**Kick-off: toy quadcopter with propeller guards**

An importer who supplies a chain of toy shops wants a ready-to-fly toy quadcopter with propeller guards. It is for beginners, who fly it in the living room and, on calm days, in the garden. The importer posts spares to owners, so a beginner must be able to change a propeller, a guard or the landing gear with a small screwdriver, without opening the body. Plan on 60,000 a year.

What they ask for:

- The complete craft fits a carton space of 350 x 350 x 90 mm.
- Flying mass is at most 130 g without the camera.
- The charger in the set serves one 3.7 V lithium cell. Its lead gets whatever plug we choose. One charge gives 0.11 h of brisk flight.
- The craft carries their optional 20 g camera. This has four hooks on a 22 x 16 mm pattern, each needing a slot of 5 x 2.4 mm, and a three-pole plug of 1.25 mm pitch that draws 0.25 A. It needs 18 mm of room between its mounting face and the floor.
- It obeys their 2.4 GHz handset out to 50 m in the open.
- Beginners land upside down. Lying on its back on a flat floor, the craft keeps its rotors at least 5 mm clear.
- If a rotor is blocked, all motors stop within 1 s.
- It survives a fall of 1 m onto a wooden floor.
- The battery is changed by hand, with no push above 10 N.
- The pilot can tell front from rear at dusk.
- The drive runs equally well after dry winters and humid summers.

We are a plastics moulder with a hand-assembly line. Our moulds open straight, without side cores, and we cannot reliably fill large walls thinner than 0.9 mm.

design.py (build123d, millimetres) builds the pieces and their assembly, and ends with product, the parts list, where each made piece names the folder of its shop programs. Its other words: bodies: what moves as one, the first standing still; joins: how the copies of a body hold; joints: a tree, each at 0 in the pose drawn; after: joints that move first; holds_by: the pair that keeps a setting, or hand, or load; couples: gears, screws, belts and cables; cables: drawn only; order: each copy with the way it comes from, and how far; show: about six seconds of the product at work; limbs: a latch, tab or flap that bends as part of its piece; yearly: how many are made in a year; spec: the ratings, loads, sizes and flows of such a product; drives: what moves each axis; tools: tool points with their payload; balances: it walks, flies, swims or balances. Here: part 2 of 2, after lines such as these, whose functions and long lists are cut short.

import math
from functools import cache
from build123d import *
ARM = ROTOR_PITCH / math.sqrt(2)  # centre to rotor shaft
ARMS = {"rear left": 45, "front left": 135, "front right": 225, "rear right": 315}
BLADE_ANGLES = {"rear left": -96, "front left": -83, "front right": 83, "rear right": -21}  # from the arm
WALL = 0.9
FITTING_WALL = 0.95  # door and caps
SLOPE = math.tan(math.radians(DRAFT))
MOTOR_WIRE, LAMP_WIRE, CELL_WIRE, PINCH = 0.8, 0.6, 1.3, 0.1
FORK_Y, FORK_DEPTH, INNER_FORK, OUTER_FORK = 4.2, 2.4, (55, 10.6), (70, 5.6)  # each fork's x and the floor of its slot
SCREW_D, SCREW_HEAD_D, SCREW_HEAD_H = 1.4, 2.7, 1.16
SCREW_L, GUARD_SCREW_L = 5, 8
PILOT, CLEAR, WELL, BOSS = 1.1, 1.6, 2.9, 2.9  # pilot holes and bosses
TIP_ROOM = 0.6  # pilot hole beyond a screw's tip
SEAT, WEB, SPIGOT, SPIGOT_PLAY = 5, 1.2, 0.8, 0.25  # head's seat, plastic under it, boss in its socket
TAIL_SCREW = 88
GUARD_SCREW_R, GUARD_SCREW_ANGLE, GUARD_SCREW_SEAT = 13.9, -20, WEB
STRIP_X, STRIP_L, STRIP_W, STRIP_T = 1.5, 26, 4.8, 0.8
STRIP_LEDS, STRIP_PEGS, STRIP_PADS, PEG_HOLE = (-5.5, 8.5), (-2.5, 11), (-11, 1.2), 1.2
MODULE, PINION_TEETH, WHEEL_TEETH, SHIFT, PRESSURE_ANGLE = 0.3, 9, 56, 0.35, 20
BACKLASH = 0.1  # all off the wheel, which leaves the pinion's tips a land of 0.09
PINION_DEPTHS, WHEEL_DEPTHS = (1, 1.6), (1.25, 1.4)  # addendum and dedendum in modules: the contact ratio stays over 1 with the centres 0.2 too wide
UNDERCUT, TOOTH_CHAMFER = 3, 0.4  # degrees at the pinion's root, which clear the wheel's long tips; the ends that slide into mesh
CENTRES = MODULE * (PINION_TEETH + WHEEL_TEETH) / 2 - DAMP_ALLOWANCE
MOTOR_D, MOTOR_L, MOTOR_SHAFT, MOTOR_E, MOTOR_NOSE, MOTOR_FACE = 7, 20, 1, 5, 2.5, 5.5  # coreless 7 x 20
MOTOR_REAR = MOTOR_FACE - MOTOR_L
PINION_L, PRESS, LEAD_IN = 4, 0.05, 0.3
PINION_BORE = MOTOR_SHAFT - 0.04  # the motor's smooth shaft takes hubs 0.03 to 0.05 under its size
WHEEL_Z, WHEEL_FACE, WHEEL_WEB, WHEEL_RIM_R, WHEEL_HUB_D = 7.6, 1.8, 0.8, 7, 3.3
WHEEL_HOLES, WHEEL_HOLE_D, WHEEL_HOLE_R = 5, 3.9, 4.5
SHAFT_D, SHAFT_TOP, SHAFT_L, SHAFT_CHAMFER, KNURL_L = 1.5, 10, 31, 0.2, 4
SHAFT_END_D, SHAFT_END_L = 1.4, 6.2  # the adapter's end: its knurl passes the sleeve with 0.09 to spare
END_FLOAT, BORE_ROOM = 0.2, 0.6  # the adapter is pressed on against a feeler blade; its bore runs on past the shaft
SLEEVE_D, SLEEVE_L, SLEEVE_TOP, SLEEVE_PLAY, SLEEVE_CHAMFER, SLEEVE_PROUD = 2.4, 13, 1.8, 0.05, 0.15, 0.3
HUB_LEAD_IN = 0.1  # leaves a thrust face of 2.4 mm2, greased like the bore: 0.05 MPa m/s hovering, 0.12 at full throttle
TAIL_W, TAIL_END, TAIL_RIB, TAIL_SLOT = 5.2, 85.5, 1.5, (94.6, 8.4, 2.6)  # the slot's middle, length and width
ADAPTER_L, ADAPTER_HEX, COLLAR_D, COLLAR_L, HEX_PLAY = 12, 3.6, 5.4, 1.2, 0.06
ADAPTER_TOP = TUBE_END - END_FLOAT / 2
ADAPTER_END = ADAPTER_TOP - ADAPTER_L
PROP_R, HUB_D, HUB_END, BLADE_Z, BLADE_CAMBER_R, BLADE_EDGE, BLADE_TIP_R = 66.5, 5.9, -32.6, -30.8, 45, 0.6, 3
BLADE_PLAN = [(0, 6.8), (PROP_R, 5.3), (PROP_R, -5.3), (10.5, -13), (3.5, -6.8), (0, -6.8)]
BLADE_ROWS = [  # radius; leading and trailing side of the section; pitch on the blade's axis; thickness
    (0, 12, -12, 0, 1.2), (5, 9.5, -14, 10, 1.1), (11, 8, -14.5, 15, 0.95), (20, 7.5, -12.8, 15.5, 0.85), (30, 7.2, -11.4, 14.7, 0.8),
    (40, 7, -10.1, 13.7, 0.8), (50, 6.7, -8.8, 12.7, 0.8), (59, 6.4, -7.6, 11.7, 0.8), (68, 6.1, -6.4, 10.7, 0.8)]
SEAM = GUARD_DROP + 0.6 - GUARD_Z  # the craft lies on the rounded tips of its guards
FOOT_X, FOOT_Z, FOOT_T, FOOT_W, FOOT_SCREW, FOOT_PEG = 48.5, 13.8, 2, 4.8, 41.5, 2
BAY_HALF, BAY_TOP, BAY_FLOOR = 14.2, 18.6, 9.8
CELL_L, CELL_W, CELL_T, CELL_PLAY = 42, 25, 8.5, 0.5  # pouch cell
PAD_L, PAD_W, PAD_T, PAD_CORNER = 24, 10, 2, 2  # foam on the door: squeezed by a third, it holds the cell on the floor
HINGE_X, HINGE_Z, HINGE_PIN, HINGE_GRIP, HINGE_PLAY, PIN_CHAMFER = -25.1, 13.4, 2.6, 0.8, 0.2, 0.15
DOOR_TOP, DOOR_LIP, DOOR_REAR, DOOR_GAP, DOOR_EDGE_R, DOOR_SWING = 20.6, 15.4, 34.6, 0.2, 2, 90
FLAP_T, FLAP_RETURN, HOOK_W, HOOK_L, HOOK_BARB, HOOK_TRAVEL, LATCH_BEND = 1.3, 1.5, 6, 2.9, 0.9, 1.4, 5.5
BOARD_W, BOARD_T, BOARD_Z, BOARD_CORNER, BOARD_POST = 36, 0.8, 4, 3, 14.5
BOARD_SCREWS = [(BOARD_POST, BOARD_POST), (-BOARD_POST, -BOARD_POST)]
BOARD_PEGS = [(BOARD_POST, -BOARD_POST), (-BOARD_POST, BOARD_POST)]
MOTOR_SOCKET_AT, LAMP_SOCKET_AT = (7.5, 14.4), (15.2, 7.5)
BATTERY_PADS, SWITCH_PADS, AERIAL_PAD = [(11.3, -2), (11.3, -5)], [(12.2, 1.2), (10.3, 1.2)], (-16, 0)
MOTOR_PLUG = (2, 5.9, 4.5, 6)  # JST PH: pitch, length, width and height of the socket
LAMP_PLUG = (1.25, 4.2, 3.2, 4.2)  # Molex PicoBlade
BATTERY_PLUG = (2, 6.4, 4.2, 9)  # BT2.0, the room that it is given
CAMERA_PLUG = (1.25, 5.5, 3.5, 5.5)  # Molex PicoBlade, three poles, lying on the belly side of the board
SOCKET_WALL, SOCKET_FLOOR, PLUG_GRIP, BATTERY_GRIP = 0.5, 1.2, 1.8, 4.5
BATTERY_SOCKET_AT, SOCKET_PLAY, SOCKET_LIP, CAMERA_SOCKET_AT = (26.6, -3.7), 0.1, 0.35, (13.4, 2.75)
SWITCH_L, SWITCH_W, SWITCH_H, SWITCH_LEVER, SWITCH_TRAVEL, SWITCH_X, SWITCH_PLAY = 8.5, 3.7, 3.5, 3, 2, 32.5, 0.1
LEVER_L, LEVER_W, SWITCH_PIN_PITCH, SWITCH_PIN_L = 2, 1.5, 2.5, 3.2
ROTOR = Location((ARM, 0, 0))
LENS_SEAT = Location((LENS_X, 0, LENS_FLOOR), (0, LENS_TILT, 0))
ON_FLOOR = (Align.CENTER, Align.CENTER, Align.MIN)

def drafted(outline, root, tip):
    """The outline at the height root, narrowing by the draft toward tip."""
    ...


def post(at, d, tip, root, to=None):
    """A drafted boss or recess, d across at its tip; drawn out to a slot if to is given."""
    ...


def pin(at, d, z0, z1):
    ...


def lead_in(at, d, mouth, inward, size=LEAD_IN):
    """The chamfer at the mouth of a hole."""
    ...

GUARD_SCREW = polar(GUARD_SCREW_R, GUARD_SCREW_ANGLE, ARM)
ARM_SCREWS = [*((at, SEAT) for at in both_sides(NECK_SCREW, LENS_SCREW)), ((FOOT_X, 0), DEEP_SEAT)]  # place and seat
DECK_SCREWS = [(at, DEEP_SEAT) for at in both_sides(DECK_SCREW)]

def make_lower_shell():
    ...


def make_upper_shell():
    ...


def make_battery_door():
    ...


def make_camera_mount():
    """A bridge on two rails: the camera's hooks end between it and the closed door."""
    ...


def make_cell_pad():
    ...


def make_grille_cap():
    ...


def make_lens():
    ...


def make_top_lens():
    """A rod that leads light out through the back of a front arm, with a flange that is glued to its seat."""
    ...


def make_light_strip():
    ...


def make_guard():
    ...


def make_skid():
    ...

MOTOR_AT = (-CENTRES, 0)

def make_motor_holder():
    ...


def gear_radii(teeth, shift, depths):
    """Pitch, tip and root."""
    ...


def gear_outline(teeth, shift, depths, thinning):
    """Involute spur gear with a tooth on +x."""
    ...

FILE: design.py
def tooth_chamfer(tip, end, inward):
    """The ring that a chamfer takes off the ends of the teeth."""
    with BuildPart() as ring:
        with BuildSketch(Plane.XZ):
            Polygon((tip - TOOTH_CHAMFER, end), (tip + 0.1, end), (tip + 0.1, end + inward * (TOOTH_CHAMFER + 0.1)), align=None)
        revolve(axis=Axis.Z)
    return ring.part


@cache
def make_gear_wheel():
    hub_end, face = SLEEVE_TOP + END_FLOAT / 2, WHEEL_Z + WHEEL_FACE
    with BuildPart() as wheel:
        extrude(gear_outline(WHEEL_TEETH, -SHIFT, WHEEL_DEPTHS, BACKLASH).moved(Pos(0, 0, WHEEL_Z)), amount=WHEEL_FACE, dir=(0, 0, 1))
        add([pin((0, 0), 2 * WHEEL_RIM_R, WHEEL_Z, face - WHEEL_WEB), tooth_chamfer(gear_radii(WHEEL_TEETH, -SHIFT, WHEEL_DEPTHS)[1], WHEEL_Z, 1)], mode=Mode.SUBTRACT)
        add([post((0, 0), WHEEL_HUB_D - 0.2, hub_end, face), pin((0, 0), WHEEL_HUB_D, face, SHAFT_TOP)])
        with Locations((0, 0, face)):
            with PolarLocations(WHEEL_HOLE_R, WHEEL_HOLES):
                Hole(WHEEL_HOLE_D / 2)
        add([pin((0, 0), SHAFT_D - PRESS, hub_end, SHAFT_TOP), lead_in((0, 0), SHAFT_D - PRESS, hub_end, 1, HUB_LEAD_IN)], mode=Mode.SUBTRACT)
    return wheel.part


@cache
def make_pinion():
    with BuildPart() as pinion:
        extrude(gear_outline(PINION_TEETH, SHIFT, PINION_DEPTHS, 0), amount=PINION_L, dir=(0, 0, 1))
        add(tooth_chamfer(gear_radii(PINION_TEETH, SHIFT, PINION_DEPTHS)[1], PINION_L, -1), mode=Mode.SUBTRACT)
        add([pin((0, 0), PINION_BORE, 0, PINION_L), lead_in((0, 0), PINION_BORE, 0, 1, 0.15)], mode=Mode.SUBTRACT)
    return pinion.part


def shaft_profile():
    r, end, c = SHAFT_D / 2, SHAFT_END_D / 2, SHAFT_CHAMFER
    return [(0, 0), (end - c, 0), (end, c), (end, SHAFT_END_L), (r, SHAFT_END_L + c), (r, SHAFT_L - c), (r - c, SHAFT_L), (0, SHAFT_L)]


@cache
def make_rotor_shaft():
    with BuildPart() as shaft:  # both ends are knurled, which raises their diameter by 0.06
        with BuildSketch(Plane.XZ):
            Polygon(*shaft_profile(), align=None)
        revolve(axis=Axis.Z)
    return shaft.part


@cache
def make_bearing_sleeve():
    with BuildPart() as sleeve:  # chamfered where it enters its seat; the other end is the thrust face
        Cylinder(SLEEVE_D / 2, SLEEVE_L, align=ON_FLOOR)
        chamfer(sleeve.edges().sort_by(Axis.Z)[0], SLEEVE_CHAMFER)
        Hole((SHAFT_D + SLEEVE_PLAY) / 2)
    return sleeve.part


def hexagon(flats):
    """The adapter's drafted hexagon, flats across at its end."""
    root = ADAPTER_TOP - COLLAR_L
    with BuildSketch() as outline:
        RegularPolygon(flats / 2 + (root - ADAPTER_END) * SLOPE, 6, major_radius=False)
    return drafted(outline.sketch, root, ADAPTER_END)


@cache
def make_propeller_adapter():
    with BuildPart() as adapter:
        add(hexagon(ADAPTER_HEX))
        chamfer(adapter.faces().sort_by(Axis.Z)[0].edges(), LEAD_IN)
        add(pin((0, 0), COLLAR_D, ADAPTER_TOP - COLLAR_L, ADAPTER_TOP))
        add([pin((0, 0), SHAFT_END_D - PRESS, SHAFT_TOP - SHAFT_L - BORE_ROOM, ADAPTER_TOP), lead_in((0, 0), SHAFT_END_D - PRESS, ADAPTER_TOP, -1)], mode=Mode.SUBTRACT)
        add(pin((0, 0), PILOT, ADAPTER_END, ADAPTER_END - WEB + SCREW_L + TIP_ROOM), mode=Mode.SUBTRACT)
    return adapter.part


def camber(y, pitch):
    """Height of a blade's middle surface; the leading edge, at +y, stands furthest from the body."""
    return BLADE_Z - y * math.tan(math.radians(pitch)) + y * y / (2 * BLADE_CAMBER_R)


@cache
def make_propeller_a():
    """Turns anticlockwise about +z, which is clockwise seen from above in flight."""
    with BuildPart() as blade:
        for radius, lead, trail, pitch, thick in BLADE_ROWS:
            with BuildSketch(Plane.YZ.offset(radius)):
                with BuildLine():
                    chord = [(trail, BLADE_EDGE), ((lead + trail) / 2, thick), (lead, BLADE_EDGE)]
                    faces = [Spline(*((y, camber(y, pitch) + side * t / 2) for y, t in chord)) for side in (1, -1)]
                    Line(faces[0] @ 0, faces[1] @ 0)
                    Line(faces[0] @ 1, faces[1] @ 1)
                make_face()
        loft()
        with BuildSketch(Plane.XY.offset(BLADE_Z)) as plan:
            Polygon(*reversed(BLADE_PLAN), align=None)
            fillet(plan.vertices().group_by(Axis.X)[-1], BLADE_TIP_R)
            fillet(plan.vertices().sort_by(Axis.Y)[0], 1)
        extrude(amount=10, both=True, mode=Mode.INTERSECT)
    with BuildPart() as propeller:
        add([blade.part, blade.part.rotate(Axis.Z, 180)])
        hub_top = ADAPTER_TOP - COLLAR_L
        add(post((0, 0), HUB_D, hub_top, HUB_END))
        fillet(propeller.faces().sort_by(Axis.Z)[0].edges(), 0.5)
        add([hexagon(ADAPTER_HEX + HEX_PLAY), lead_in((0, 0), ADAPTER_HEX + 0.4, hub_top, -1, 0.4)], mode=Mode.SUBTRACT)
        add([post((0, 0), WELL, ADAPTER_END - WEB, HUB_END), pin((0, 0), CLEAR, HUB_END, ADAPTER_END)], mode=Mode.SUBTRACT)
    return propeller.part


@cache
def make_propeller_b():
    with BuildPart() as propeller:
        add(mirror(make_propeller_a(), about=Plane.XZ, mode=Mode.PRIVATE))
    return propeller.part


@cache
def make_main_board():
    with BuildPart() as board:
        with BuildSketch():
            RectangleRounded(BOARD_W, BOARD_W, BOARD_CORNER)
            with Locations(*BOARD_SCREWS, *BOARD_PEGS):
                Circle(CLEAR / 2, mode=Mode.SUBTRACT)
        extrude(amount=BOARD_T)
    return board.part


# ---------------------------------------------------------------- bought parts

def make_screw(length):
    r, head = SCREW_D / 2, SCREW_HEAD_D / 2
    with BuildPart() as screw:
        with BuildSketch(Plane.XZ):
            Polygon((0, -length), (0.15, -length), (r, 0.8 * SCREW_D - length), (r, 0), (head, 0), (head, 0.67), (0.95, SCREW_HEAD_H), (0, SCREW_HEAD_H), align=None)
        revolve(axis=Axis.Z)
        with BuildSketch(Plane.XY.offset(SCREW_HEAD_H)):
            for angle in (0, 90):
                Rectangle(1.5, 0.35, rotation=angle)
        extrude(amount=-0.7, mode=Mode.SUBTRACT)
    return screw.part


def make_motor_can():
    with BuildPart() as can:
        with Locations((0, 0, -MOTOR_L)):
            Cylinder(MOTOR_D / 2, MOTOR_L, align=ON_FLOOR)
        fillet(can.edges().group_by(Axis.Z)[-1], 0.4)
        Cylinder(MOTOR_NOSE / 2, 0.5, align=ON_FLOOR)
        add([pin((0, 0), MOTOR_D - 1, -MOTOR_L, 0.4 - MOTOR_L), pin((0, 0), MOTOR_SHAFT + 0.06, 2 - MOTOR_L, 1)], mode=Mode.SUBTRACT)
    return can.part


def make_motor_shaft():
    with BuildPart() as shaft:
        add(pin((0, 0), MOTOR_SHAFT, 3 - MOTOR_L, MOTOR_E))
        chamfer(shaft.edges().group_by(Axis.Z)[-1], 0.1)
    return shaft.part


def make_battery():
    with BuildPart() as cell:
        Box(CELL_L, CELL_W, CELL_T, align=ON_FLOOR)
        fillet(cell.edges(), 1.5)
    return cell.part


def make_socket(pitch, length, width, height):
    with BuildPart() as socket:  # the housing without its contacts and pins
        Box(length, width, height, align=ON_FLOOR)
        with Locations((0, 0, SOCKET_FLOOR)):
            Box(length - 2 * SOCKET_WALL, width - 2 * SOCKET_WALL, height, align=ON_FLOOR, mode=Mode.SUBTRACT)
            with Locations((0, width / 2, 0)):  # keyway
                Box(pitch, 3 * SOCKET_WALL, height, align=ON_FLOOR, mode=Mode.SUBTRACT)
    return socket.part


def make_plug(pitch, length, width, height, grip=PLUG_GRIP):
    with BuildPart() as plug:
        with Locations((0, 0, SOCKET_FLOOR)):
            Box(length - 2 * SOCKET_WALL + 0.02, width - 2 * SOCKET_WALL + 0.02, height - SOCKET_FLOOR + grip, align=ON_FLOOR)
            chamfer(plug.edges().group_by(Axis.Z)[0], LEAD_IN)
            with Locations((0, width / 2 - SOCKET_WALL, 1)):  # key
                Box(pitch - 0.2, 2 * SOCKET_WALL - 0.1, height - SOCKET_FLOOR, align=ON_FLOOR)
    return plug.part


def make_switch_body():
    with BuildPart() as body:
        Box(SWITCH_L - 0.4, SWITCH_W - 0.4, SWITCH_H, align=ON_FLOOR)
        with Locations((0, 0, 0.8)):
            Box(SWITCH_L, SWITCH_W, SWITCH_H - 0.8, align=ON_FLOOR)
        with Locations((0, 0, SWITCH_H)):
            Box(LEVER_L + SWITCH_TRAVEL + 0.2, LEVER_W + 0.2, 2, mode=Mode.SUBTRACT)
        with Locations((0, 0, -SWITCH_PIN_L)):
            with GridLocations(SWITCH_PIN_PITCH, 0, 3, 1):
                Box(0.6, 0.4, SWITCH_PIN_L, align=ON_FLOOR)
    return body.part


def make_switch_lever():
    with BuildPart() as lever:
        with Locations((-SWITCH_TRAVEL / 2, 0, SWITCH_H - 0.95)):
            Box(LEVER_L, LEVER_W, SWITCH_LEVER + 0.95, align=ON_FLOOR)
    return lever.part


# ---------------------------------------------------------------- places

BODY = Pos(0, 0, SEAM)
FLIP = Rot(180, 0, 0)
ARM_AT = [BODY * Rot(0, 0, angle) for angle in ARMS.values()]
POD_AT = [arm * ROTOR for arm in ARM_AT]
PROP_AT = [pod * Rot(0, 0, BLADE_ANGLES[name]) for pod, name in zip(POD_AT, ARMS)]
MOTOR_PLACES = [pod * Pos(*MOTOR_AT, MOTOR_FACE) for pod in POD_AT]
QUARTERS = [(1, 1), (-1, 1), (-1, -1), (1, -1)]  # the signs of x and y on each arm
BOARD_FACE = BOARD_Z - BOARD_T
MOTOR_SOCKETS = [BODY * Pos(i * MOTOR_SOCKET_AT[0], j * MOTOR_SOCKET_AT[1], BOARD_FACE) * Rot(0, 0, 90 + 90 * j) * FLIP for i, j in QUARTERS]
LAMP_SOCKETS = [BODY * Pos(i * LAMP_SOCKET_AT[0], j * LAMP_SOCKET_AT[1], BOARD_FACE) * Rot(0, 0, 90 * i) * FLIP for i, j in QUARTERS]
BATTERY_SOCKET = BODY * Pos(*BATTERY_SOCKET_AT, 0) * Rot(0, 0, -90)
CAMERA_SOCKET = BODY * Location(Plane((*CAMERA_SOCKET_AT, BOARD_Z + CAMERA_PLUG[2] / 2), x_dir=(0, 1, 0), z_dir=(1, 0, 0)))
SWITCH = BODY * Location(Plane((SWITCH_X, 0, 0), x_dir=(0, 1, 0), z_dir=(1, 0, 0)))
FRONT, REAR, CLOCKWISE, ANTICLOCKWISE = (1, 2), (0, 3), (1, 3), (0, 2)  # arms by their lamps and rotors

if __name__ == "__main__":
    screw, guard_screw = make_screw(SCREW_L), make_screw(GUARD_SCREW_L)
    can, motor_shaft = make_motor_can(), make_motor_shaft()
    assembly = Compound(children=[
        BODY * make_lower_shell(),  # Lower shell-1
        BODY * make_upper_shell(),  # Upper shell-1
        BODY * make_battery_door(),  # Battery door-1
        BODY * make_camera_mount(),  # Camera mount-1
        BODY * Pos(0, 0, DOOR_TOP - FITTING_WALL - PAD_T) * make_cell_pad(),  # Cell pad-1
        *[pod * make_grille_cap() for pod in POD_AT],  # Grille cap
        *[ARM_AT[k] * LENS_SEAT * make_lens() for k in FRONT],  # Red lens
        *[ARM_AT[k] * LENS_SEAT * make_lens() for k in REAR],  # Green lens
        *[ARM_AT[k] * make_top_lens() for k in FRONT],  # Top lens
        *[ARM_AT[k] * LENS_SEAT * Pos(STRIP_X, 0, 0) * make_light_strip() for k in FRONT],  # Red light strip
        *[ARM_AT[k] * LENS_SEAT * Pos(STRIP_X, 0, 0) * make_light_strip() for k in REAR],  # Green light strip
        *[pod * make_guard() for pod in POD_AT],  # Guard
        *[BODY * Rot(0, 0, angle) * make_skid() for angle in (0, 180)],  # Skid
        *[pod * make_motor_holder() for pod in POD_AT],  # Motor holder
        *[pod * Pos(0, 0, SLEEVE_TOP - SLEEVE_L) * make_bearing_sleeve() for pod in POD_AT],  # Bearing sleeve
        *[pod * Pos(0, 0, SHAFT_TOP - SHAFT_L) * make_rotor_shaft() for pod in POD_AT],  # Rotor shaft
        *[pod * Rot(0, 0, 180 / WHEEL_TEETH) * make_gear_wheel() for pod in POD_AT],  # Gear wheel
        *[prop * make_propeller_adapter() for prop in PROP_AT],  # Propeller adapter
        *[PROP_AT[k] * make_propeller_a() for k in CLOCKWISE],  # Propeller A
        *[PROP_AT[k] * make_propeller_b() for k in ANTICLOCKWISE],  # Propeller B
        *[MOTOR_PLACES[k] * can for k in CLOCKWISE],  # Motor A
        *[MOTOR_PLACES[k] * can for k in ANTICLOCKWISE],  # Motor B
        *[MOTOR_PLACES[k] * motor_shaft for k in CLOCKWISE],  # Motor A shaft
        *[MOTOR_PLACES[k] * motor_shaft for k in ANTICLOCKWISE],  # Motor B shaft
        *[motor * Pos(0, 0, MOTOR_E - PINION_L) * make_pinion() for motor in MOTOR_PLACES],  # Pinion
        BODY * Pos(0, 0, BOARD_Z) * FLIP * make_main_board(),  # Main board-1
        *[place * make_socket(*MOTOR_PLUG) for place in MOTOR_SOCKETS],  # Motor socket
        *[place * make_plug(*MOTOR_PLUG) for place in MOTOR_SOCKETS],  # Motor plug
        *[place * make_socket(*LAMP_PLUG) for place in LAMP_SOCKETS],  # Lamp socket
        *[place * make_plug(*LAMP_PLUG) for place in LAMP_SOCKETS],  # Lamp plug
        CAMERA_SOCKET * make_socket(*CAMERA_PLUG),  # Camera socket-1
        BODY * Pos(0, 0, BAY_FLOOR) * make_battery(),  # Battery-1
        BATTERY_SOCKET * make_socket(*BATTERY_PLUG),  # Battery socket-1
        BATTERY_SOCKET * make_plug(*BATTERY_PLUG, BATTERY_GRIP),  # Battery plug-1
        SWITCH * make_switch_body(),  # Power switch-1
        SWITCH * Pos(SWITCH_TRAVEL, 0, 0) * make_switch_lever(),  # Power switch lever-1
        *[arm * Pos(*at, seat) * screw for arm in ARM_AT for at, seat in ARM_SCREWS],  # Shell screw
        *[BODY * Pos(*at, seat) * screw for at, seat in DECK_SCREWS],  # Shell screw
        *[arm * Pos(TAIL_SCREW, 0, 0) * FLIP * screw for arm in ARM_AT],  # Holder screw
        *[arm * Pos(*GUARD_SCREW, GUARD_SCREW_SEAT) * guard_screw for arm in ARM_AT],  # Guard screw
        *[arm * Pos(FOOT_SCREW, 0, FOOT_Z + FOOT_T) * screw for arm in ARM_AT],  # Skid screw
        *[prop * Pos(0, 0, ADAPTER_END - WEB) * FLIP * screw for prop in PROP_AT],  # Propeller screw
        *[BODY * Pos(*at, BOARD_FACE) * FLIP * screw for at in BOARD_SCREWS],  # Board screw
    ])


def spot(x, y, z):
    return [round(x, 2), round(y, 2), round(z + SEAM, 2)]


def on_arm(x, y, z, dx, dy, dz):
    """A point and a heading on the rear left arm, in the frame of the body."""
    turn = lambda u, v: ((u - v) / math.sqrt(2), (u + v) / math.sqrt(2))
    return (*turn(x, y), z, *turn(dx, dy), dz)


def wire(d, colour, points, signs=(1, 1)):
    i, j = signs
    return {"d": d, "finish": f"{colour} pvc", "through": [["frame", spot(i * x, j * y, z), [round(i * dx, 3), round(j * dy, 3), dz]] for x, y, z, dx, dy, dz in points]}


def through_fork(x, floor, y, wire, e, slope=0):
    return on_arm(x, y + e * (wire - PINCH / 2) / 2, floor - wire / 2 - 0.15, 1, 0, slope)


def motor_lead(e):
    """From the plug on the board through two forks, along the holder's tail and down its channel to the motor's rear cap."""
    plug, beside, y = BOARD_FACE - MOTOR_PLUG[3] - PLUG_GRIP, ARM - CENTRES - MOTOR_D / 2 - 1.6, e * (MOTOR_WIRE - PINCH / 2) / 2
    return [(MOTOR_SOCKET_AT[0] - e * MOTOR_PLUG[0] / 2, MOTOR_SOCKET_AT[1], plug, 0, 0, -1), on_arm(19.5, 5 + 0.7 * e, plug - 3.5, 1, 0, 0),
            on_arm(35, FORK_Y + y, 2, 1, 0, 0.8), through_fork(*INNER_FORK, FORK_Y, MOTOR_WIRE, e), through_fork(*OUTER_FORK, FORK_Y, MOTOR_WIRE, e, -0.2),
            on_arm(TAIL_END, y, -1.8, 1, 0, -0.1), on_arm(TAIL_SCREW + 2, y, -1.8, 1, 0, 0.1), on_arm(beside - 3, y, -0.6, 1, 0, 0),
            on_arm(beside, y, -3.6, 0, 0, -1), on_arm(beside, y, MOTOR_REAR + 0.5, 0, 0, -1),
            on_arm(beside + 2.6, y, MOTOR_REAR - 2.1, 1, 0, 0), on_arm(beside + 5.2, y, MOTOR_REAR + 0.5, 0, 0, 1)]


def lamp_lead(e):
    """From the plug on the board through a fork and the window of the lens trough to the light strip."""
    plug = BOARD_FACE - LAMP_PLUG[3] - PLUG_GRIP
    pad = (LENS_SEAT * Pos(STRIP_X + STRIP_PADS[0], e * STRIP_PADS[1], 0)).position
    return [(LAMP_SOCKET_AT[0], LAMP_SOCKET_AT[1] + e * LAMP_PLUG[0] / 2, plug, 0, 0, -1), on_arm(19.5, -5.4 + 0.5 * e, plug - 3, 1, 0, 0),
            on_arm(35, -FORK_Y + e * LAMP_WIRE / 2, 2.5, 1, 0.05, 0.7), through_fork(*INNER_FORK, -FORK_Y, LAMP_WIRE, e),
            on_arm(pad.X - 3, pad.Y - 0.4, pad.Z - 3, 1, 0.15, 0), on_arm(*pad, 0, 0, 1)]


def cell_lead(e):
    """From the cell's taped end in a loop to its plug."""
    x, y, plug = BATTERY_SOCKET_AT[0], BATTERY_SOCKET_AT[1] - e * BATTERY_PLUG[0] / 2, BATTERY_PLUG[3] + BATTERY_GRIP
    r = 4.5 + e * CELL_WIRE / 2
    return [(CELL_L / 2, 3, BAY_FLOOR + 2.5 - e * CELL_WIRE / 2, 1, 0.2, -0.3), (x + 1, 5.5 + r, plug, 0, 0, 1), (x, y + r, plug + r, 0, -1, 0), (x, y, plug, 0, 0, -1)]


def board_lead(e):
    """From the foot of the battery socket round to its pad on the board."""
    x, y, pad = BATTERY_SOCKET_AT[0], BATTERY_SOCKET_AT[1] - e * BATTERY_PLUG[0] / 2, BATTERY_PADS[e > 0]
    return [(x, y, 0, 0, 0, -1), ((x + pad[0]) / 2, (y + pad[1]) / 2, -6.5, -1, 0, 0), (*pad, BOARD_FACE, 0, 0, 1)]


def switch_lead(k):
    y, (pad_x, pad_y) = k * SWITCH_PIN_PITCH, SWITCH_PADS[k]
    return [(SWITCH_X - SWITCH_PIN_L, y, 0, -1, 0, 0), (pad_x + 3, pad_y + 1.2 * k, -0.8 * k, -1, -0.2 * k, 0), (pad_x, pad_y, BOARD_FACE, 0, 0, 1)]


def copies(piece, count=4):
    return [f"{piece}-{k + 1}" for k in range(count)]


def handed(name, k):
    """The copy on arm k of a piece that comes as A for clockwise rotors and B for the others."""
    return f"{name.format('A' if k in CLOCKWISE else 'B')}-{k // 2 + 1}"


def coloured(name, k):
    return f"Red {name}-{FRONT.index(k) + 1}" if k in FRONT else f"Green {name}-{REAR.index(k) + 1}"


def drive_steps(k):
    n = k + 1
    return [
        {"group": f"motor {n}", "steps": [{"put": [handed("Motor {}", k), handed("Motor {} shaft", k)]}, {"put": [f"Pinion-{n}"], "from": UP, "travel": 8}]},
        {"group": f"spindle {n}", "steps": [{"put": [f"Gear wheel-{n}"]}, {"put": [f"Rotor shaft-{n}"], "from": DOWN, "travel": 12}]},
        {"group": f"drive {n}", "steps": [
            {"put": [f"Motor holder-{n}"]}, {"put": [f"Bearing sleeve-{n}"], "from": UP, "travel": 20}, {"put": [f"@motor {n}"], "from": DOWN, "travel": 30},
            {"put": [f"@spindle {n}"], "from": UP, "travel": 35},  # greased; it slides in freely and turns into mesh
            {"put": [f"Propeller adapter-{n}"], "from": DOWN, "travel": 10}]},
        {"put": [f"@drive {n}"], "from": DOWN, "travel": 30}]


def moulded(folder, material, finish="white plastic"):
    return {"folder": folder, "material": material, "finish": finish}


def bought(name, material, finish, grams):
    return {"bought": name, "material": material, "finish": finish, "grams": grams}


UP, DOWN = [0, 0, 1], [0, 0, -1]
# The motors hang shaft to the belly and the gears reverse them, so each turns, seen on its shaft, as its rotor does seen from above in flight.
MOTOR = "coreless motor 7 x 20, shaft 1, 3.7 V, 48000 rpm, 1.4 A, leads 120 long, "
MOTOR_A = MOTOR + "clockwise seen on the shaft, red plus and blue minus"
MOTOR_B = MOTOR + "anticlockwise seen on the shaft, white plus and black minus"
SLIDE_SWITCH = "slide switch SPDT, 0.5 A, 8.5 x 3.7, 2 mm travel, lever 3"
ROTORS = [f"{name} rotor" for name in ARMS]
MOTORS = [f"{name} motor" for name in ARMS]
SPIN = [1 if k in CLOCKWISE else -1 for k in range(4)]
LENS_NORMALS = [[round(v, 4) for v in Plane(arm * LENS_SEAT).z_dir] for arm in ARM_AT]

product = {
    "name": "Toy quadcopter with propeller guards",
    "yearly": 60000,
    "pieces": {
        "Lower shell": moulded("lower_shell", "ABS"),
        "Upper shell": moulded("upper_shell", "ABS"),
        "Battery door": moulded("battery_door", "ABS"),
        "Camera mount": moulded("camera_mount", "ABS"),
        "Cell pad": {"folder": "cell_pad", "material": "foam", "finish": "black foam"},
        "Grille cap": moulded("grille_cap", "ABS"),
        "Red lens": moulded("lens", "PC", "#ff4a14 plastic"),
        "Green lens": moulded("lens", "PC", "#2cf05a plastic"),
        "Top lens": moulded("top_lens", "PC", "#ff4a14 plastic"),
        "Guard": moulded("guard", "PP"),
        "Skid": moulded("skid", "PP"),
        "Propeller A": moulded("propeller_a", "PP"),
        "Propeller B": moulded("propeller_b", "PP"),
        "Motor holder": moulded("motor_holder", "PA6"),
        "Gear wheel": moulded("gear_wheel", "acetal (POM)"),
        "Pinion": moulded("pinion", "PA6"),
        "Propeller adapter": moulded("propeller_adapter", "acetal (POM)"),
        "Rotor shaft": {"folder": "rotor_shaft", "material": "stainless steel 304", "finish": "steel"},
        "Bearing sleeve": {"folder": "bearing_sleeve", "material": "brass C360", "finish": "brass"},
        "Main board": {"folder": "main_board", "material": "FR4", "finish": "red plastic"},
        "Red light strip": {"folder": "red_light_strip", "material": "FR4", "finish": "white plastic"},
        "Green light strip": {"folder": "green_light_strip", "material": "FR4", "finish": "white plastic"},
        "Motor A": bought(MOTOR_A, "steel, nickel plated", "nickel", 3.3),
        "Motor A shaft": bought(MOTOR_A, "stainless steel", "steel", 0.18),
        "Motor B": bought(MOTOR_B, "steel, nickel plated", "nickel", 3.3),
        "Motor B shaft": bought(MOTOR_B, "stainless steel", "steel", 0.18),
        "Battery": bought("lithium polymer pouch cell 852540, 3.7 V, 500 mAh, 20 C, with protection board", "foil pouch, lithium polymer", "silver foil", 15),
        "Battery plug": bought("BT2.0 plug, 2 poles, keyed, 9 A", "nylon", "white plastic", 0.12),
        "Battery socket": bought("BT2.0 socket, 2 poles, keyed, 9 A", "nylon", "white plastic", 0.16),
        "Motor socket": bought("JST B2B-PH-K board socket, 2 poles, 2 A", "nylon", "white plastic", 0.12),
        "Motor plug": bought("JST PHR-2 plug, 2 poles, 2 A", "nylon", "white plastic", 0.08),
        "Lamp socket": bought("Molex 53047-0210 board socket, 2 poles, 1 A", "nylon", "white plastic", 0.05),
        "Lamp plug": bought("Molex 51021-0200 plug, 2 poles, 1 A", "nylon", "white plastic", 0.03),
        "Camera socket": bought("Molex 53048-0310 board socket, right angle, 3 poles, 1 A", "nylon", "white plastic", 0.07),
        "Power switch": bought(SLIDE_SWITCH, "zinc steel", "zinc steel", 0.24),
        "Power switch lever": bought(SLIDE_SWITCH, "pom", "black plastic", 0.04),
        **{f"{name} screw": {"bought": f"TAPPING {SCREW_D}x{SCREW_L}"} for name in ("Shell", "Holder", "Skid", "Propeller", "Board")},
        "Guard screw": {"bought": f"TAPPING {SCREW_D}x{GUARD_SCREW_L}"},
    },
    "bodies": {
        "frame": ["Lower shell-1"],
        **{ROTORS[k]: [handed("Propeller {}", k), *(f"{piece}-{k + 1}" for piece in ("Rotor shaft", "Gear wheel", "Propeller adapter", "Propeller screw"))] for k in range(4)},
        **{MOTORS[k]: [handed("Motor {} shaft", k), f"Pinion-{k + 1}"] for k in range(4)},
        "door": ["Battery door-1", "Camera mount-1", "Cell pad-1"],
        "switch lever": ["Power switch lever-1"],
    },
    "joins": [
        *(join for k in range(4) for join in (
            [handed("Motor {}", k), f"Motor holder-{k + 1}", "press"],
            [f"Bearing sleeve-{k + 1}", f"Motor holder-{k + 1}", "press"],
            [f"Pinion-{k + 1}", handed("Motor {} shaft", k), "press"],
            [f"Gear wheel-{k + 1}", f"Rotor shaft-{k + 1}", "press"],
            [f"Propeller adapter-{k + 1}", f"Rotor shaft-{k + 1}", "press"],
            [coloured("lens", k), "Lower shell-1", "snap"],
            [coloured("light strip", k), "Lower shell-1", "glue"],
            [f"Motor socket-{k + 1}", "Main board-1", "solder"],
            [f"Lamp socket-{k + 1}", "Main board-1", "solder"],
            [f"Motor plug-{k + 1}", f"Motor socket-{k + 1}", "press"],
            [f"Lamp plug-{k + 1}", f"Lamp socket-{k + 1}", "press"])),
        ["Battery plug-1", "Battery socket-1", "press"],
        ["Camera socket-1", "Main board-1", "solder"],
        ["Battery-1", "Lower shell-1", "rests"],  # in its tub, where the pad of the shut door holds it down
        ["Cell pad-1", "Battery door-1", "glue"],  # self-adhesive
        ["Camera mount-1", "Battery door-1", "glue"],
        *([lens, "Upper shell-1", "glue"] for lens in copies("Top lens", 2)),
        ["Battery door-1", "Lower shell-1", "snap"],
    ],
    "joints": [
        *({"name": ROTORS[k], "type": "hinge", "on": "frame", "moves": ROTORS[k], "at": list(POD_AT[k].position), "axis": UP} for k in range(4)),
        *({"name": MOTORS[k], "type": "hinge", "on": "frame", "moves": MOTORS[k], "at": list(MOTOR_PLACES[k].position), "axis": UP} for k in range(4)),
        {"name": "door", "type": "hinge", "on": "frame", "moves": "door", "at": spot(HINGE_X, 0, HINGE_Z), "axis": [0, -1, 0], "range": [0, DOOR_SWING],
         "after": {"latch": LATCH_BEND}, "holds_by": ["Battery door-1", "Lower shell-1"]},
        {"name": "power", "type": "slide", "on": "frame", "moves": "switch lever", "at": spot(SWITCH_X + SWITCH_H, 0, 0), "axis": [0, 1, 0], "range": [-SWITCH_TRAVEL, 0],
         "holds_by": ["Power switch lever-1", "Power switch-1"]},
    ],
    "limbs": [{"name": "latch", "of": "Battery door-1", "box": [[DOOR_REAR - 2, -BAY_HALF, 0], [DOOR_REAR + 2, BAY_HALF, DOOR_LIP - 0.5]],
               "at": spot(DOOR_REAR - WALL / 2, 0, DOOR_LIP - 0.5), "axis": [0, 1, 0], "range": [0, LATCH_BEND]}],
    "couples": [{"follows": MOTORS[k], "drive": ROTORS[k], "ratio": -WHEEL_TEETH / PINION_TEETH, "between": [f"Pinion-{k + 1}", f"Gear wheel-{k + 1}"]} for k in range(4)],
    # 0.74 mN m per A, 6.22 : 1 and the losses leave 3.5 mN m at the rotor for good (0.95 A) and 4.5 at full throttle, 5800 rpm.
    # Hovering takes 3 mN m at 4600 rpm, 3.5 with the payload; full throttle lifts 1.8 N. Each motor is driven one way only.
    "drives": [{"joint": ROTORS[k], "by": [handed("Motor {}", k), handed("Motor {} shaft", k)], "rated": 0.0035, "peak": 0.0045, "speed": 35000, "brake": False} for k in range(4)],
    "tools": [{"on": "Battery door-1", "at": spot(0, 0, DOOR_TOP), "payload_kg": 0.02}],  # the optional camera hooks into the four eyes of the bridge on the door
    "balances": True,
    # Rails
    #   VBAT  3.7 V, 5.7 A at full throttle, 7.6 A at most: the cell (10 A, with its protection board), through its 9 A plug, two 22 AWG leads and the 10 A fuse F1
    #   VSW   3.7 V, 0.3 A: from the cell through its own 0.5 A fuse F2 and the power switch
    #   BOOST 4.7 V, step-up from VSW;  +3V0  40 mA, regulator from BOOST, for controller, sensor and radio
    # Loads and inputs
    #   four motors, 1.4 A each at full throttle: VBAT, low-side MOSFETs Q1 to Q4 (5 A, 20 A in pulses) with flywheel diodes, 2 A plugs J1 to J4, a pair along each arm
    #   motor currents: shunts R13 to R16, each read through 1k by the controller in every pulse. A blocked motor (0.66 ohm) would draw 5.6 A: the controller shortens
    #     its pulses to hold it to 1.8 A, as it does in a start, and after 0.5 s at that limit stops all four until the throttle has been closed
    #   four light strips, 30 mA each at the rear and 40 mA at the front, where an LED on the back lights the top lens: VBAT, MOSFET Q5, plugs J5 to J8, a pair along each arm
    #   optional camera, 0.25 A: VSW, ground and shutter on J10, reached through the floor of the bay
    #   six-axis sensor and radio: on the board; the aerial is a 30 mm wire
    #   power switch: two leads to the board; off, it takes the supply from the controller, and resistors shut all four drivers
    "cables": [
        *(wire(MOTOR_WIRE, colour, motor_lead(e * i * j), (i, j)) for k, (i, j) in enumerate(QUARTERS)  # red and white go to the socket's plus pin
          for e, colour in zip((1, -1), ("red", "blue") if k in CLOCKWISE else ("white", "black"))),
        *(wire(LAMP_WIRE, colour, lamp_lead(e * i * j), (i, j)) for i, j in QUARTERS for e, colour in ((1, "red"), (-1, "yellow"))),
        *(wire(CELL_WIRE, colour, lead(e)) for lead in (cell_lead, board_lead) for e, colour in ((-1, "red"), (1, "black"))),
        *(wire(LAMP_WIRE, "red", switch_lead(k)) for k in range(2)),
        wire(LAMP_WIRE, "black", [(*AERIAL_PAD, BOARD_FACE, 0, 0, -1), (-21, 0, -2, -1, 0, 0), (-31, 7, -3, -0.4, 1, 0), (-35, 13, -3, -0.7, 0.7, 0)]),  # the aerial: its far end is free
    ],
    "order": [
        {"put": ["Lower shell-1"]},
        *({"put": [coloured(piece, k)], "from": LENS_NORMALS[k], "travel": 15} for piece in ("light strip", "lens") for k in range(4)),
        {"put": copies("Grille cap"), "from": DOWN, "travel": 20},
        *(step for k in range(4) for step in drive_steps(k)),
        {"put": copies("Holder screw"), "from": DOWN, "travel": 10},
        {"group": "board", "steps": [{"put": ["Main board-1"]}, {"put": copies("Motor socket") + copies("Lamp socket"), "from": DOWN, "travel": 10},
                                     {"put": ["Camera socket-1"], "from": UP, "travel": 10}]},
        # switch and battery socket hang on the board by their leads, and drop into their seats just ahead of it
        {"put": ["Power switch-1", "Power switch lever-1"], "from": DOWN, "travel": 10},
        {"put": ["Battery socket-1"], "from": DOWN, "travel": 12},
        {"put": ["@board"], "from": DOWN, "travel": 15},
        {"put": copies("Board screw", 2), "from": DOWN, "travel": 10},
        {"put": copies("Motor plug") + copies("Lamp plug"), "from": DOWN, "travel": 10},  # their leads are then pressed into the forks
        {"group": "back", "steps": [{"put": ["Upper shell-1"]}, {"put": copies("Top lens", 2), "from": UP, "travel": 20}]},
        {"put": ["@back"], "from": DOWN, "travel": 40},
        {"put": copies("Shell screw", 22), "from": UP, "travel": 25},
        *({"put": [f"Guard-{k + 1}"], "from": [i, j, 0], "travel": 15} for k, (i, j) in enumerate(QUARTERS)),
        {"put": copies("Guard screw"), "from": UP, "travel": 20},
        {"put": copies("Skid", 2), "from": UP, "travel": 15},
        {"put": copies("Skid screw"), "from": UP, "travel": 15},
        {"put": [handed("Propeller {}", k) for k in range(4)], "from": DOWN, "travel": 20},
        {"put": copies("Propeller screw"), "from": DOWN, "travel": 12},
        {"put": ["Battery-1"], "from": UP, "travel": 20},
        {"put": ["Battery plug-1"], "from": UP, "travel": 15},
        {"group": "door", "steps": [{"put": ["Battery door-1"]}, {"put": ["Camera mount-1"], "from": UP, "travel": 15}, {"put": ["Cell pad-1"], "from": DOWN, "travel": 20}]},
        {"put": ["@door"], "from": UP, "travel": 25},
    ],
    "show": [
        {"light": True, "seconds": 0.5},
        {"move": {ROTORS[k]: 360 * SPIN[k] for k in range(4)}, "seconds": 1.5},
        {"move": {ROTORS[k]: 2160 * SPIN[k] for k in range(4)}, "seconds": 2.5, "steady": True},
        {"move": {ROTORS[k]: (3600 if k in CLOCKWISE else 2880) * SPIN[k] for k in range(4)}, "seconds": 1.5, "steady": True},
    ],
    "spec": {"size": [315, 315, None], "grams": 100, "volts": 3.7, "watts": 16, "run_hours": 0.11},
}
